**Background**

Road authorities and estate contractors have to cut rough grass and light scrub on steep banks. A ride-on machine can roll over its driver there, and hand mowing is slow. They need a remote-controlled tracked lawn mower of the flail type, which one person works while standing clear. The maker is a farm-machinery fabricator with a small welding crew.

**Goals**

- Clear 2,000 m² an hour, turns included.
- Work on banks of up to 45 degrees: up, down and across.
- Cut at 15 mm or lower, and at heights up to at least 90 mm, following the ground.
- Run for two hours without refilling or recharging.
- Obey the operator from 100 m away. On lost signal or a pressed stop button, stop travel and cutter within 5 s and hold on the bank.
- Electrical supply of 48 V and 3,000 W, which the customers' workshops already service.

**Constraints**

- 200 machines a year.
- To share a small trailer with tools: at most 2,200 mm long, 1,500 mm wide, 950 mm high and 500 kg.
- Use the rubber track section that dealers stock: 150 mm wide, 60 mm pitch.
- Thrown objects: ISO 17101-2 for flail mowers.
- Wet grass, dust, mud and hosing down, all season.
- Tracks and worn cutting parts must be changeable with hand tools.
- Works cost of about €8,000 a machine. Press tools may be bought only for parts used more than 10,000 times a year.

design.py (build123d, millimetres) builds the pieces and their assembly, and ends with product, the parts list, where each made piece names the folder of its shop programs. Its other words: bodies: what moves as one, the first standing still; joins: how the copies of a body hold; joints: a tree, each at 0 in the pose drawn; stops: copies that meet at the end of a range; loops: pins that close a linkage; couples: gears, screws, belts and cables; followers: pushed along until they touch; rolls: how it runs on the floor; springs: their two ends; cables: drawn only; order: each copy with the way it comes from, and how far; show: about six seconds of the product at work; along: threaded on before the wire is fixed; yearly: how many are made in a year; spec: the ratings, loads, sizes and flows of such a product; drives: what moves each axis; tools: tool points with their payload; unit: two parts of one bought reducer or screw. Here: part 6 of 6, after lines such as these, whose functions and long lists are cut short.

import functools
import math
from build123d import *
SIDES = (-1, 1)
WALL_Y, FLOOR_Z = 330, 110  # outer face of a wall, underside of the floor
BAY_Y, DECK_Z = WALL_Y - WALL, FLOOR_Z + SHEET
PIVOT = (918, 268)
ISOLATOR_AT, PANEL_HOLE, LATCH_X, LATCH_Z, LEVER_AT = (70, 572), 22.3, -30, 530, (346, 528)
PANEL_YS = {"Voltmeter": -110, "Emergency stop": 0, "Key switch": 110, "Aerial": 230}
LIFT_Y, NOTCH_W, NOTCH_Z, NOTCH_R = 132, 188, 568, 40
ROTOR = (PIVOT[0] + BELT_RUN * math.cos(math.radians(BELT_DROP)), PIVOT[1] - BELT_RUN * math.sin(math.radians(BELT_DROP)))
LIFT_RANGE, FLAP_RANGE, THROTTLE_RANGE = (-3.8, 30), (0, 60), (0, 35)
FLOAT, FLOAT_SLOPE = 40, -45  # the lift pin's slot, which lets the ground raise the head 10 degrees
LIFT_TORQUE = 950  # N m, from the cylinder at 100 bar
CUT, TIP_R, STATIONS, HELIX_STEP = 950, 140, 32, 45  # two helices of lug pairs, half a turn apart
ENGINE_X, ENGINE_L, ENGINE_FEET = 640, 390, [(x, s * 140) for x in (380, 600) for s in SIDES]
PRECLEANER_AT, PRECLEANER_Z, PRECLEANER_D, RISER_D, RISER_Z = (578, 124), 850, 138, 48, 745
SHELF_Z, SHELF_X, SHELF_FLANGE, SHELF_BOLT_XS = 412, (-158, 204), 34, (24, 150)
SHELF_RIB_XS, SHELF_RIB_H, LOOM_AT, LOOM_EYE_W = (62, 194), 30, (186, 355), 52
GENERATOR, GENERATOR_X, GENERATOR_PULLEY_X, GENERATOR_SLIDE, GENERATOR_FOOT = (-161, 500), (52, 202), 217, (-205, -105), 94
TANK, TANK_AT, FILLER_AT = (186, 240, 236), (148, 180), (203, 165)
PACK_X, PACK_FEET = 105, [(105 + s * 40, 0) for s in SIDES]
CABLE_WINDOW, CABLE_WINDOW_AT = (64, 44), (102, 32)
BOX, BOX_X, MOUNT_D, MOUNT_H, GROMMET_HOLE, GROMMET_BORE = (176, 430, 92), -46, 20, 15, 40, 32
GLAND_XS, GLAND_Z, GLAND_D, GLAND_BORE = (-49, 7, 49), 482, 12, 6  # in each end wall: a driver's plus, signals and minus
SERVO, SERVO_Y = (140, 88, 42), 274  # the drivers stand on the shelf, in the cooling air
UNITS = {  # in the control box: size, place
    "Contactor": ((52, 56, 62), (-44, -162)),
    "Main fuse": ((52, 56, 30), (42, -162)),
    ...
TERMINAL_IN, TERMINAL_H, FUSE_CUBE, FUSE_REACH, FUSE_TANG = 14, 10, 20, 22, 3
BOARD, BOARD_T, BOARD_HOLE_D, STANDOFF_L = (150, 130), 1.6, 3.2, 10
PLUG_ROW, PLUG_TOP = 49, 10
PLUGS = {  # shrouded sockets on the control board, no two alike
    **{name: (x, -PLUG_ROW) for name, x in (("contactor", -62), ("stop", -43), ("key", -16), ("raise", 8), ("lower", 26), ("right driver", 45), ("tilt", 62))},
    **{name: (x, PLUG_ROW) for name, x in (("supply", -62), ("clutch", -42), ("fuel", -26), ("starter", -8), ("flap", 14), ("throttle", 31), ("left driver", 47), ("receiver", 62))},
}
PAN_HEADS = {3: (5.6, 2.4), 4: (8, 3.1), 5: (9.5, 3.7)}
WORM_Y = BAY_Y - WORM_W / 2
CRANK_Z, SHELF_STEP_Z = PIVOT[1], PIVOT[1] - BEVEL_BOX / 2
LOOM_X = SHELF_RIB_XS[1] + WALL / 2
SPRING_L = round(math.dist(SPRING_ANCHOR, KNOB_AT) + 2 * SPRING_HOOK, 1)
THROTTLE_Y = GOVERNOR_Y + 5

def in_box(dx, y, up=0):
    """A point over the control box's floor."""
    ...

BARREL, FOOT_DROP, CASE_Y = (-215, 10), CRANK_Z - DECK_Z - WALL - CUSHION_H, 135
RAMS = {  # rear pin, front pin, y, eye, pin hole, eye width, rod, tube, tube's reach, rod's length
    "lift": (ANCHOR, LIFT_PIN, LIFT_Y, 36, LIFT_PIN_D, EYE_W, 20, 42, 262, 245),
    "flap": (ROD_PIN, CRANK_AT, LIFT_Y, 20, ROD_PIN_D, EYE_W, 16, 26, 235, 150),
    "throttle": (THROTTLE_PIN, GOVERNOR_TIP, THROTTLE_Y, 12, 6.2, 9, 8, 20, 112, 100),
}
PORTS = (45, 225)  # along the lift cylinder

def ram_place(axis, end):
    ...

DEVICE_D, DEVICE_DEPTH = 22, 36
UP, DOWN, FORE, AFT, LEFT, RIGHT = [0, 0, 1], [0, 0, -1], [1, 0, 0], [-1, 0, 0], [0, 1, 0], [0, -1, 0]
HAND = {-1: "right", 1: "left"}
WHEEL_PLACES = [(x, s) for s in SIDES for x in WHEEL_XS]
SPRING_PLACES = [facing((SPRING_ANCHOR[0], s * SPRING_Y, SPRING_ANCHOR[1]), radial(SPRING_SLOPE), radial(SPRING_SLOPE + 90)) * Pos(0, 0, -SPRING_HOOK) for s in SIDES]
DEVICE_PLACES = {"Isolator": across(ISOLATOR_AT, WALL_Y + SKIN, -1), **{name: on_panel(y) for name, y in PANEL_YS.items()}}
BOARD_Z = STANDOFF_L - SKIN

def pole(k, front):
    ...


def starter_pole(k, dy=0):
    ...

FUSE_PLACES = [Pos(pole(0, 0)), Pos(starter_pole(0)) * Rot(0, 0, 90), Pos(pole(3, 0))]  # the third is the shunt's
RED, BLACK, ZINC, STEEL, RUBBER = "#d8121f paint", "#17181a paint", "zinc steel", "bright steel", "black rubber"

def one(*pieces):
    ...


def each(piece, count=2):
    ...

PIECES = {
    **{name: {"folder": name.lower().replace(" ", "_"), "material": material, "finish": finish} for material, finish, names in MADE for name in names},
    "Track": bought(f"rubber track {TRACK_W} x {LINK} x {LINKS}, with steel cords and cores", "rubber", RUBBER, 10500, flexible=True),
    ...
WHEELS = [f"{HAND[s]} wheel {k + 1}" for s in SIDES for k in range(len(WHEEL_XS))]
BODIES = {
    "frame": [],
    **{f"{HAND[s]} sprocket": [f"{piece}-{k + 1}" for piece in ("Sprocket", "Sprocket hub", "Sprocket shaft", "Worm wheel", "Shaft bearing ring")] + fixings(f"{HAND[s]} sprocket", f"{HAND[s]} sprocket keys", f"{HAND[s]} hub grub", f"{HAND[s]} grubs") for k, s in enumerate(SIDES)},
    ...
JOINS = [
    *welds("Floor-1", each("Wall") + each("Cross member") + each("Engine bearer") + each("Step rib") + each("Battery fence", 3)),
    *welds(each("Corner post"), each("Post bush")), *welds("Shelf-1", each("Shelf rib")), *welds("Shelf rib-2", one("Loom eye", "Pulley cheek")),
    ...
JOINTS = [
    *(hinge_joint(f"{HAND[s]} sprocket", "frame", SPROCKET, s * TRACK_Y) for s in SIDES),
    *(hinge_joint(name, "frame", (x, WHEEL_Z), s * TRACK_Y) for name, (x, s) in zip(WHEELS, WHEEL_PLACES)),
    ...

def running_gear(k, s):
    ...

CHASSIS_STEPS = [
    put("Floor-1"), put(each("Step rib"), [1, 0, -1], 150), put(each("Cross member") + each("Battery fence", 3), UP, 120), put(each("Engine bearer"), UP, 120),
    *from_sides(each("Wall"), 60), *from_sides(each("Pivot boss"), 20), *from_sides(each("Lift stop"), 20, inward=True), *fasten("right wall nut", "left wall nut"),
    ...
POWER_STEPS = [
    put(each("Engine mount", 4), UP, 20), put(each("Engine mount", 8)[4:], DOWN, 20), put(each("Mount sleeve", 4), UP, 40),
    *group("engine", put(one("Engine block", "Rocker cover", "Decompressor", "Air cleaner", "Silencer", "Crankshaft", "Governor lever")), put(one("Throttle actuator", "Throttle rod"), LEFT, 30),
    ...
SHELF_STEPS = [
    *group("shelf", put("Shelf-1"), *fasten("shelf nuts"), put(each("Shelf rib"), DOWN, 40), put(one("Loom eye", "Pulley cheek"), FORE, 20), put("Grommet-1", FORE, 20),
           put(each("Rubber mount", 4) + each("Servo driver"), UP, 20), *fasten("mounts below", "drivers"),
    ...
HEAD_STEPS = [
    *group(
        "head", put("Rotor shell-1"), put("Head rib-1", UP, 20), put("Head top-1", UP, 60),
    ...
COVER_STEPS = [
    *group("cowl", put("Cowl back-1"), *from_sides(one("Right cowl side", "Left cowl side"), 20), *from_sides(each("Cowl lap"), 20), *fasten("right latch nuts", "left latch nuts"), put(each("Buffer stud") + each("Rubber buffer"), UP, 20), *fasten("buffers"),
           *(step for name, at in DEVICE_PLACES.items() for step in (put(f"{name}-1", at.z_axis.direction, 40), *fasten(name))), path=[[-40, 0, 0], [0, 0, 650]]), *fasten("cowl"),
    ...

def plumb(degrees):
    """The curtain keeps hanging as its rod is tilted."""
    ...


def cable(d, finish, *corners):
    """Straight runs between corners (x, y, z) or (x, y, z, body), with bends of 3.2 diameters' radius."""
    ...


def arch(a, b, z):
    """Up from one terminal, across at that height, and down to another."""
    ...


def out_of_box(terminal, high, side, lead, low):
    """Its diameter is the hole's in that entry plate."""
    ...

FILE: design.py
def on_unit(name, dx, dy):
    size, place = UNITS[name]
    return in_box(place[0] + dx, place[1] + dy, size[2])


def socket(name):
    return in_box(*PLUGS[name], BOARD_Z + BOARD_T + PLUG_TOP)


def on_fuse(k, dx=0, dy=0):
    return tuple((FUSE_PLACES[k] * Pos(FUSE_REACH + dx, dy, FUSE_CUBE)).position)


def to_driver(side, k):
    """Through gland k of that end wall, and down to the driver's terminals."""
    x, y = BOX_X + GLAND_XS[k], side * (SERVO_Y - 18)
    return [(x, y, GLAND_Z), (x, y, SHELF_Z + SERVO[2])]


def in_loom(k):
    """Where the k-th of the engine's leads lies in the loom's eye."""
    return LOOM_AT[0] + (2.8 if k % 2 else -2.8), LOOM_AT[1] + (3 - k) * 3.2


def to_engine(terminal, high, lead, k):
    """One above the other under the shelf, and then gathered into the eye."""
    (y, z), level = in_loom(k), LOOM_AT[1] + (3 - k) * 5.5
    return [*out_of_box(terminal, high, 1, lead, level), (LOOM_X - 90, y, level), (LOOM_X - 30, y, z), (LOOM_X + 60, y, z)]


def from_generator(dx, low):
    """From its regulator, down through the shelf."""
    x, y = CABLE_WINDOW_AT[0] + dx, CABLE_WINDOW_AT[1]
    return [(x, GENERATOR[0] + 40, 586), (x, y, 586), (x, y, low)]


def behind(name, depth=0, shift=0):
    return tuple((DEVICE_PLACES[name] * Pos(shift, 0, -DEVICE_DEPTH - depth)).position)


def from_panel(name, x, z):
    """Down between the control box and the cowl."""
    y = PANEL_YS[name]
    return [(x, y, z), (x, y, 530), (-140, y, 534), behind(name, 22), behind(name)]


def on_ram(axis, *point):
    return (*(ram_place(axis, 0) * Pos(*point)).position, f"{axis} case")


PLUS, MINUS, LOOM, HOSE = "red plastic", "black plastic", "dark grey plastic", RUBBER
# Rails
#   48 V battery: four 12 V 20 Ah blocks in series, with a twin fuse on the plus terminal and a shunt on the minus terminal. The generator (62 A, fuse 80 A, 16 mm2) joins
#     there, ahead of the isolator; its regulator reads the shunt, carries the drives' load, and lets 6 A at most into the battery.
#   48 V: through the 125 A fuse, the isolator and the block's 100 A fuse, in 16 mm2; the converter (fuse 10 A) joins at the block. Minus returns to the block's stud.
#   48 V switched: the contactor (200 A) feeds both servo drivers (40 A rated, 80 A peak, 10 mm2), and by the branch fuse, which has its own minus lead,
#     the power pack (11 A, fuse 20 A) and the voltmeter (fuse 1 A).
#   12 V: the starter battery (40 A fuse on the terminal, 6 mm2) and the converter (15 A, fuse 20 A) meet on the accessory fuse block, so that no charge crosses the board.
#     The block feeds the starter relay (fuse 30 A) and the board (11 A, fuse 20 A, 30 A plug). The starter (150 A) has its own 25 mm2, and returns through the engine.
#   12 V stop rail (6 A, fuse 10 A): through the key switch and the emergency stop (NC); it feeds the contactor's coil, the clutch, the fuel solenoid and the board's stop relay.
#   12 V run rail (5.5 A, fuse 10 A): through that relay; it feeds the flap, the throttle, the lift valves and the starter relay's coil.
#   5 V: the board's regulator (0.1 A), for its controller and the receiver.
# Loads
#   Track motors: each its servo driver, by a power cable (3 x 6 mm2) and a cable for the encoder and the spring brake.
#   Servo drivers: speed, direction and enable from the board.
#   Lift: the board's switches "raise" and "lower" work the valve coils (1.5 A), and with them the pack's motor relay. While the tilt switch is open the head is only lowered.
#   Flap actuator (3 A): two changeover relays on the board. Throttle actuator (0.7 A): an H-bridge on the board.
#   Clutch (4.2 A), contactor (0.5 A), fuel solenoid (1 A) and the starter relay's coil (0.15 A): low-side switches on the board; the oil switch is read there.
#   Starter solenoid (25 A, 4 mm2): plus from the starter relay's contact, and back through the engine.
#   Emergency stop: drops the contactor, so that the brakes close, opens the clutch, which brakes the rotor, shuts off the fuel, and takes the power from flap, throttle, valves and starter.
# Grey, orange and green leads have two cores or more. Their plugs, lugs and ties, and the slack that lets the cowl be laid aside and the generator slide, are not drawn
CABLES = [
    # 48 V
    *(cable(8, PLUS, *arch(pole(k, front), pole(k + 1, front), 323)) for k, front in enumerate((1, 0, 1))),
    cable(8, PLUS, on_fuse(0, -5, -5), (*on_fuse(0, -5, -5)[:2], 345), (-186, -156, 352), (-180, -156, 540), (0, -240, 550), (64, -262, 572), behind("Isolator", 0, -6)),
    cable(8, PLUS, *out_of_box(on_unit("Main fuse", 0, -6), 487, -1, "isolator", 360), (-180, -140, 360), (-180, -140, 540), (10, -226, 550), (76, -258, 572), behind("Isolator", 0, 6)),
    cable(8, MINUS, *out_of_box(on_unit("Main fuse", -16, -10), 497, -1, "minus", 372), (-100, 60, 372), (*on_fuse(2, -5, 5)[:2], 352), on_fuse(2, -5, 5)),
    cable(8, PLUS, *from_generator(-12, 345), (0, -60, 345), (*on_fuse(0, 5, 5)[:2], 345), on_fuse(0, 5, 5)),
    cable(8, MINUS, *from_generator(0, 344), (-20, 50, 344), (*on_fuse(2, 5, -5)[:2], 344), on_fuse(2, 5, -5)),
    cable(3, LOOM, *from_generator(12, 330), (-20, 60, 330), (*on_fuse(2, 6, 6)[:2], 330), on_fuse(2, 6, 6)),
    cable(8, PLUS, *arch(on_unit("Main fuse", -18, -21), on_unit("Contactor", 0, -21), 517)),
    *(cable(6, PLUS, (BOX_X + GLAND_XS[0], UNITS["Contactor"][1][1] + s * UNITS["Contactor"][0][1] / 2, GLAND_Z), *to_driver(s, 0)) for s in SIDES),
    *(cable(6, MINUS, on_unit("Main fuse", 7, s * 8), (*on_unit("Main fuse", 7, s * 8)[:2], GLAND_Z), *to_driver(s, 2)) for s in SIDES),
    *(cable(11, "orange plastic", (BOX_X - SERVO[0] / 2, s * 250, 436), (-182, s * 250, 436), (-182, s * 178, 337), (-73, s * 178, 337), (-73, s * (WORM_Y - 52), 337)) for s in SIDES),
    *(cable(6, "green plastic", (BOX_X - SERVO[0] / 2, s * 290, 422), (-192, s * 290, 422), (-192, s * 290, 337), (-167, s * 290, 337)) for s in SIDES),
    cable(5, PLUS, *arch(on_unit("Contactor", -20, 10), on_unit("Branch fuse", -4, -9), 508)),
    cable(5, MINUS, *arch(on_unit("Main fuse", -24, 24), on_unit("Branch fuse", -10, 9), 506)),
    cable(7, LOOM, *out_of_box(on_unit("Branch fuse", -10, -1), 474, -1, "pack", 330), (PACK_X, -110, 330), (PACK_X, -110, DECK_Z + 122)),
    cable(4, LOOM, *out_of_box(on_unit("Branch fuse", 0, 8), 464, -1, "voltmeter", 402), *from_panel("Voltmeter", -175, 402)),
    cable(5, LOOM, *arch(on_unit("Main fuse", 20, 20), on_unit("Converter", 18, -12), 514)),
    # 12 V and signals
    cable(5, LOOM, *arch(on_unit("Converter", 18, 12), on_unit("Accessory fuse", -18, 16), 490)),
    cable(6, LOOM, *arch(on_unit("Accessory fuse", -20, 0), socket("supply"), 504)),
    cable(5, PLUS, *arch(on_unit("Accessory fuse", -20, -16), on_unit("Starter relay", -8, 9), 492)),
    cable(4, LOOM, *arch(on_unit("Starter relay", -4, -9), socket("starter"), 490)),
    cable(4, LOOM, *arch(on_unit("Receiver", 5, -12), socket("receiver"), 462)),
    cable(4, LOOM, *arch(on_unit("Tilt switch", 5, 0), socket("tilt"), 462)),
    cable(4, LOOM, *arch(on_unit("Contactor", -12, 20), socket("contactor"), 514)),
    *(cable(6, LOOM, socket(f"{HAND[s]} driver"), (*socket(f"{HAND[s]} driver")[:2], 470), (-8, s * 118, 470), (BOX_X + GLAND_XS[1], s * 128, 470), (BOX_X + GLAND_XS[1], s * 190, GLAND_Z), *to_driver(s, 1)) for s in SIDES),
    cable(4, LOOM, *out_of_box(socket("stop"), 464, -1, "stop", 400), *from_panel("Emergency stop", -175, 400)),
    cable(4, LOOM, *out_of_box(socket("key"), 464, -1, "key", 393), *from_panel("Key switch", -175, 393)),
    cable(3, MINUS, *out_of_box(on_unit("Receiver", 8, 16), 460, 1, "aerial", 403), (-175, 130, 403), *from_panel("Aerial", -175, 470)),
    *(cable(5, LOOM, *out_of_box(socket(name), 466, -1, name, low), (PACK_X + s * 26, -12, low), (PACK_X + s * 26, -12, DECK_Z + 164)) for name, s, low in (("raise", -1, 303), ("lower", 1, 312))),
    cable(4, LOOM, *to_engine(socket("throttle"), 464, "throttle", 0), (345, THROTTLE_Y, 400), on_ram("throttle", 10.4, 0, 28)),
    cable(5, LOOM, *to_engine(socket("flap"), 466, "flap", 1), (300, 200, 389), (PIVOT[0], 196, 385), (PIVOT[0], 250, 300), (PIVOT[0], 250, PIVOT[1]), (PIVOT[0], 222, PIVOT[1]),
          (PIVOT[0], 160, PIVOT[1], "head"), (PIVOT[0], LIFT_Y, PIVOT[1], "head"), (1010, LIFT_Y, 392, "head"), (1070, LIFT_Y, 392, "head"), on_ram("flap", 16, 0, 14)),
    cable(5, LOOM, *to_engine(socket("fuel"), 466, "fuel", 3), (300, 202, 368), (580, 202, 368), (580, 202, CRANK_Z), (580, CASE_Y + 40, CRANK_Z)),
    cable(5, LOOM, *to_engine(socket("clutch"), 472, "clutch", 5), (300, 194, 352), (ENGINE_X + 16, 194, 352), (ENGINE_X + 16, 120, CRANK_Z + 30), (ENGINE_X + 16, 66.5, CRANK_Z + 30)),
    cable(5, PLUS, *to_engine(on_unit("Starter relay", -4, 0), 498, "starter", 2), (598, *in_loom(2)), (598, in_loom(2)[0], 416), (598, -178, 416), (500, -178, 352), (440, -178, 352)),
    cable(5, PLUS, *to_engine(on_unit("Accessory fuse", -8, -16), 483, "plus", 4), (610, *in_loom(4)), (610, in_loom(4)[0], 416), (610, -190, 416), (660, -200, 350), (*on_fuse(1)[:2], 350), on_fuse(1)),
    cable(5, MINUS, *to_engine(on_unit("Accessory fuse", 16, -16), 490, "minus", 6), (620, *in_loom(6)), (620, in_loom(6)[0], 416), (620, starter_pole(1, -5)[1], 416), (*starter_pole(1, -5)[:2], 416), starter_pole(1, -5)),

    cable(9, PLUS, (*starter_pole(0)[:2], starter_pole(0)[2] + FUSE_TANG + PAN_HEADS[5][1]), (*starter_pole(0)[:2], 335), (520, -160, 335), (440, -160, 335)),
    cable(9, MINUS, starter_pole(1, 3), (*starter_pole(1, 3)[:2], 330), (ENGINE_X, starter_pole(1, 3)[1], 330)),
    # Oil, fuel and the hand lever
    *(cable(12, HOSE, (x, 20, DECK_Z + 126), (x, 20, z), (x, 196, z), (280, 196, z), (340, y, z), (540, y, z), (port[0], y, port[2] - 70), (port[0], y, port[2]), port)
      for x, y, z, port in ((80, 218, 316, on_ram("lift", PORTS[0], 34, 0)), (130, 218, 298, on_ram("lift", PORTS[1], 34, 0)))),  # oil to the lift cylinder
    cable(8, HOSE, (TANK_AT[0] + TANK[0] / 2, 150, 440), (530, 150, 440), (530, 90, 440), (530, 90, CRANK_Z + 140)),  # fuel
    cable(12, HOSE, (ENGINE_X + BARREL[0] + 15, BARREL[1] + 36, 680), (520, BARREL[1] + 36, 680), (PRECLEANER_AT[0], 70, 680), (PRECLEANER_AT[0], PRECLEANER_AT[1] - RISER_D / 2, 680)),  # the crankcase breathes into the intake
    cable(5, HOSE, (TANK_AT[0] + TANK[0] / 2, 100, 610), (300, 100, 610), (310, 40, 600), (350, 40, 600)),  # the injector's leak-off
    cable(5, MINUS, (LEVER_AT[0], -WALL_Y, LEVER_AT[1]), (LEVER_AT[0], -300, LEVER_AT[1]), (300, -280, 540), (300, -20, 605), (350, -20, 605)),  # Bowden cable to the decompressor
]

product = {
    "name": "Remote-controlled tracked flail mower",
    "yearly": 200,
    "pieces": PIECES,
    "bodies": BODIES,
    "joins": JOINS,
    "joints": JOINTS,
    "loops": [{"between": [f"{axis} rod", body], "at": [RAMS[axis][1][0], RAMS[axis][2], RAMS[axis][1][1]], "axis": LEFT} for axis, body in (("lift", "float"), ("flap", "flap"), ("throttle", "throttle"))],
    "stops": [{"joint": "flap", "at": 0, "between": one("Flap", "Flap stop")}, *({"joint": "float.slide", "at": at, "between": ["Lift pin-2", "Lift lug-1"]} for at in (0, FLOAT))],
    "followers": [{"joint": "float.slide", "between": ["Lift pin-2", "Lift lug-1"], "toward": -1}],  # the head hangs on the slot's rear end until the ground lifts it
    "springs": [{"copy": f"Float spring-{k + 1}", "from": ["frame", list(at.position)], "to": ["head", list((at * Pos(0, 0, SPRING_L)).position)]} for k, at in enumerate(SPRING_PLACES)],
    "couples": [
        *({"follows": name, "drive": f"{HAND[s]} sprocket", "between": [f"Road wheel-{k + 1}", f"Sprocket-{k // 4 + 1}"], "belt": f"Track-{k // 4 + 1}"} for k, (name, (_, s)) in enumerate(zip(WHEELS, WHEEL_PLACES))),
        {"follows": "cross shaft", "drive": "rotor", "between": one("Driving pulley", "Rotor pulley"), "belt": "Rotor belt-1"},
        {"follows": "idler", "drive": "rotor", "between": one("Idler wheel", "Rotor pulley"), "belt": "Rotor belt-2", "crossed": True},
        {"follows": "crankshaft", "drive": "cross shaft", "ratio": 1, "between": one("Bevel pinion", "Bevel wheel"), "unit": True},
        {"follows": "generator", "drive": "crankshaft", "between": each("Generator pulley")[::-1], "belt": "Generator belt-1"},
    ],
    "drives": [
        *({"joint": f"{HAND[s]} sprocket", "by": [f"Track motor-{k + 1}", f"Worm wheel-{k + 1}"], "rated": 135, "peak": 270, "speed": 450, "brake": True} for k, s in enumerate(SIDES)),
        {"joint": "lift", "by": one("Lift cylinder", "Piston rod"), "rated": LIFT_TORQUE, "peak": LIFT_TORQUE, "speed": 4, "brake": True},
        # The engine's whole torque; the generator takes up to a quarter of it, and the brake is the clutch's
        {"joint": "rotor", "by": one("Engine block", "Crankshaft"), "rated": 42, "peak": 46, "speed": 16875, "brake": True},
        {"joint": "flap", "by": one("Flap actuator", "Flap rod"), "rated": 29, "peak": 29, "speed": 12, "brake": True},
        {"joint": "throttle", "by": one("Throttle actuator", "Throttle rod"), "rated": 4.2, "peak": 4.2, "speed": 25, "brake": True},
    ],
    "tools": [{"on": "Rotor tube-1", "at": [ROTOR[0], 0, ROTOR[1] - TIP_R], "payload_kg": 0}],
    "rolls": {"along": FORE, "wheels": [[WHEELS[0], "Road wheel-1"], [WHEELS[4], "Road wheel-5"]], "driven_by": WHEELS[0]},
    "cables": CABLES,
    "order": [*CHASSIS_STEPS, *(step for k, s in enumerate(SIDES) for step in running_gear(k, s)), *POWER_STEPS, *SHELF_STEPS, *HEAD_STEPS, *COVER_STEPS],
    "show": [
        {"move": {"throttle": THROTTLE_RANGE[1], "rotor": 540, "lift": LIFT_RANGE[0]}, "seconds": 1},
        {"move": {"right sprocket": 360, "left sprocket": 360, "rotor": 2160}, "seconds": 2, "steady": True},
        {"move": {"flap": FLAP_RANGE[1], "rotor": 2970, **plumb(FLAP_RANGE[1] + LIFT_RANGE[0])}, "seconds": 1},
        {"move": {"flap": 0, "lift": LIFT_RANGE[1], "rotor": 3960, **plumb(LIFT_RANGE[1])}, "seconds": 1.2},
        {"move": {"right sprocket": 180, "left sprocket": 180, "lift": 0, "throttle": 0, "rotor": 4680, **plumb(0)}, "seconds": 1.2},
    ],
    "spec": {"size": [2000, None, 850], "grams": 412000, "volts": 48, "watts": 3000,
             "work": [{"drive": "lift", "by": "fluid", "out": "lift", "travel": LIFT_RANGE[1] - LIFT_RANGE[0], "rated": 1000 * LIFT_TORQUE}]},
}
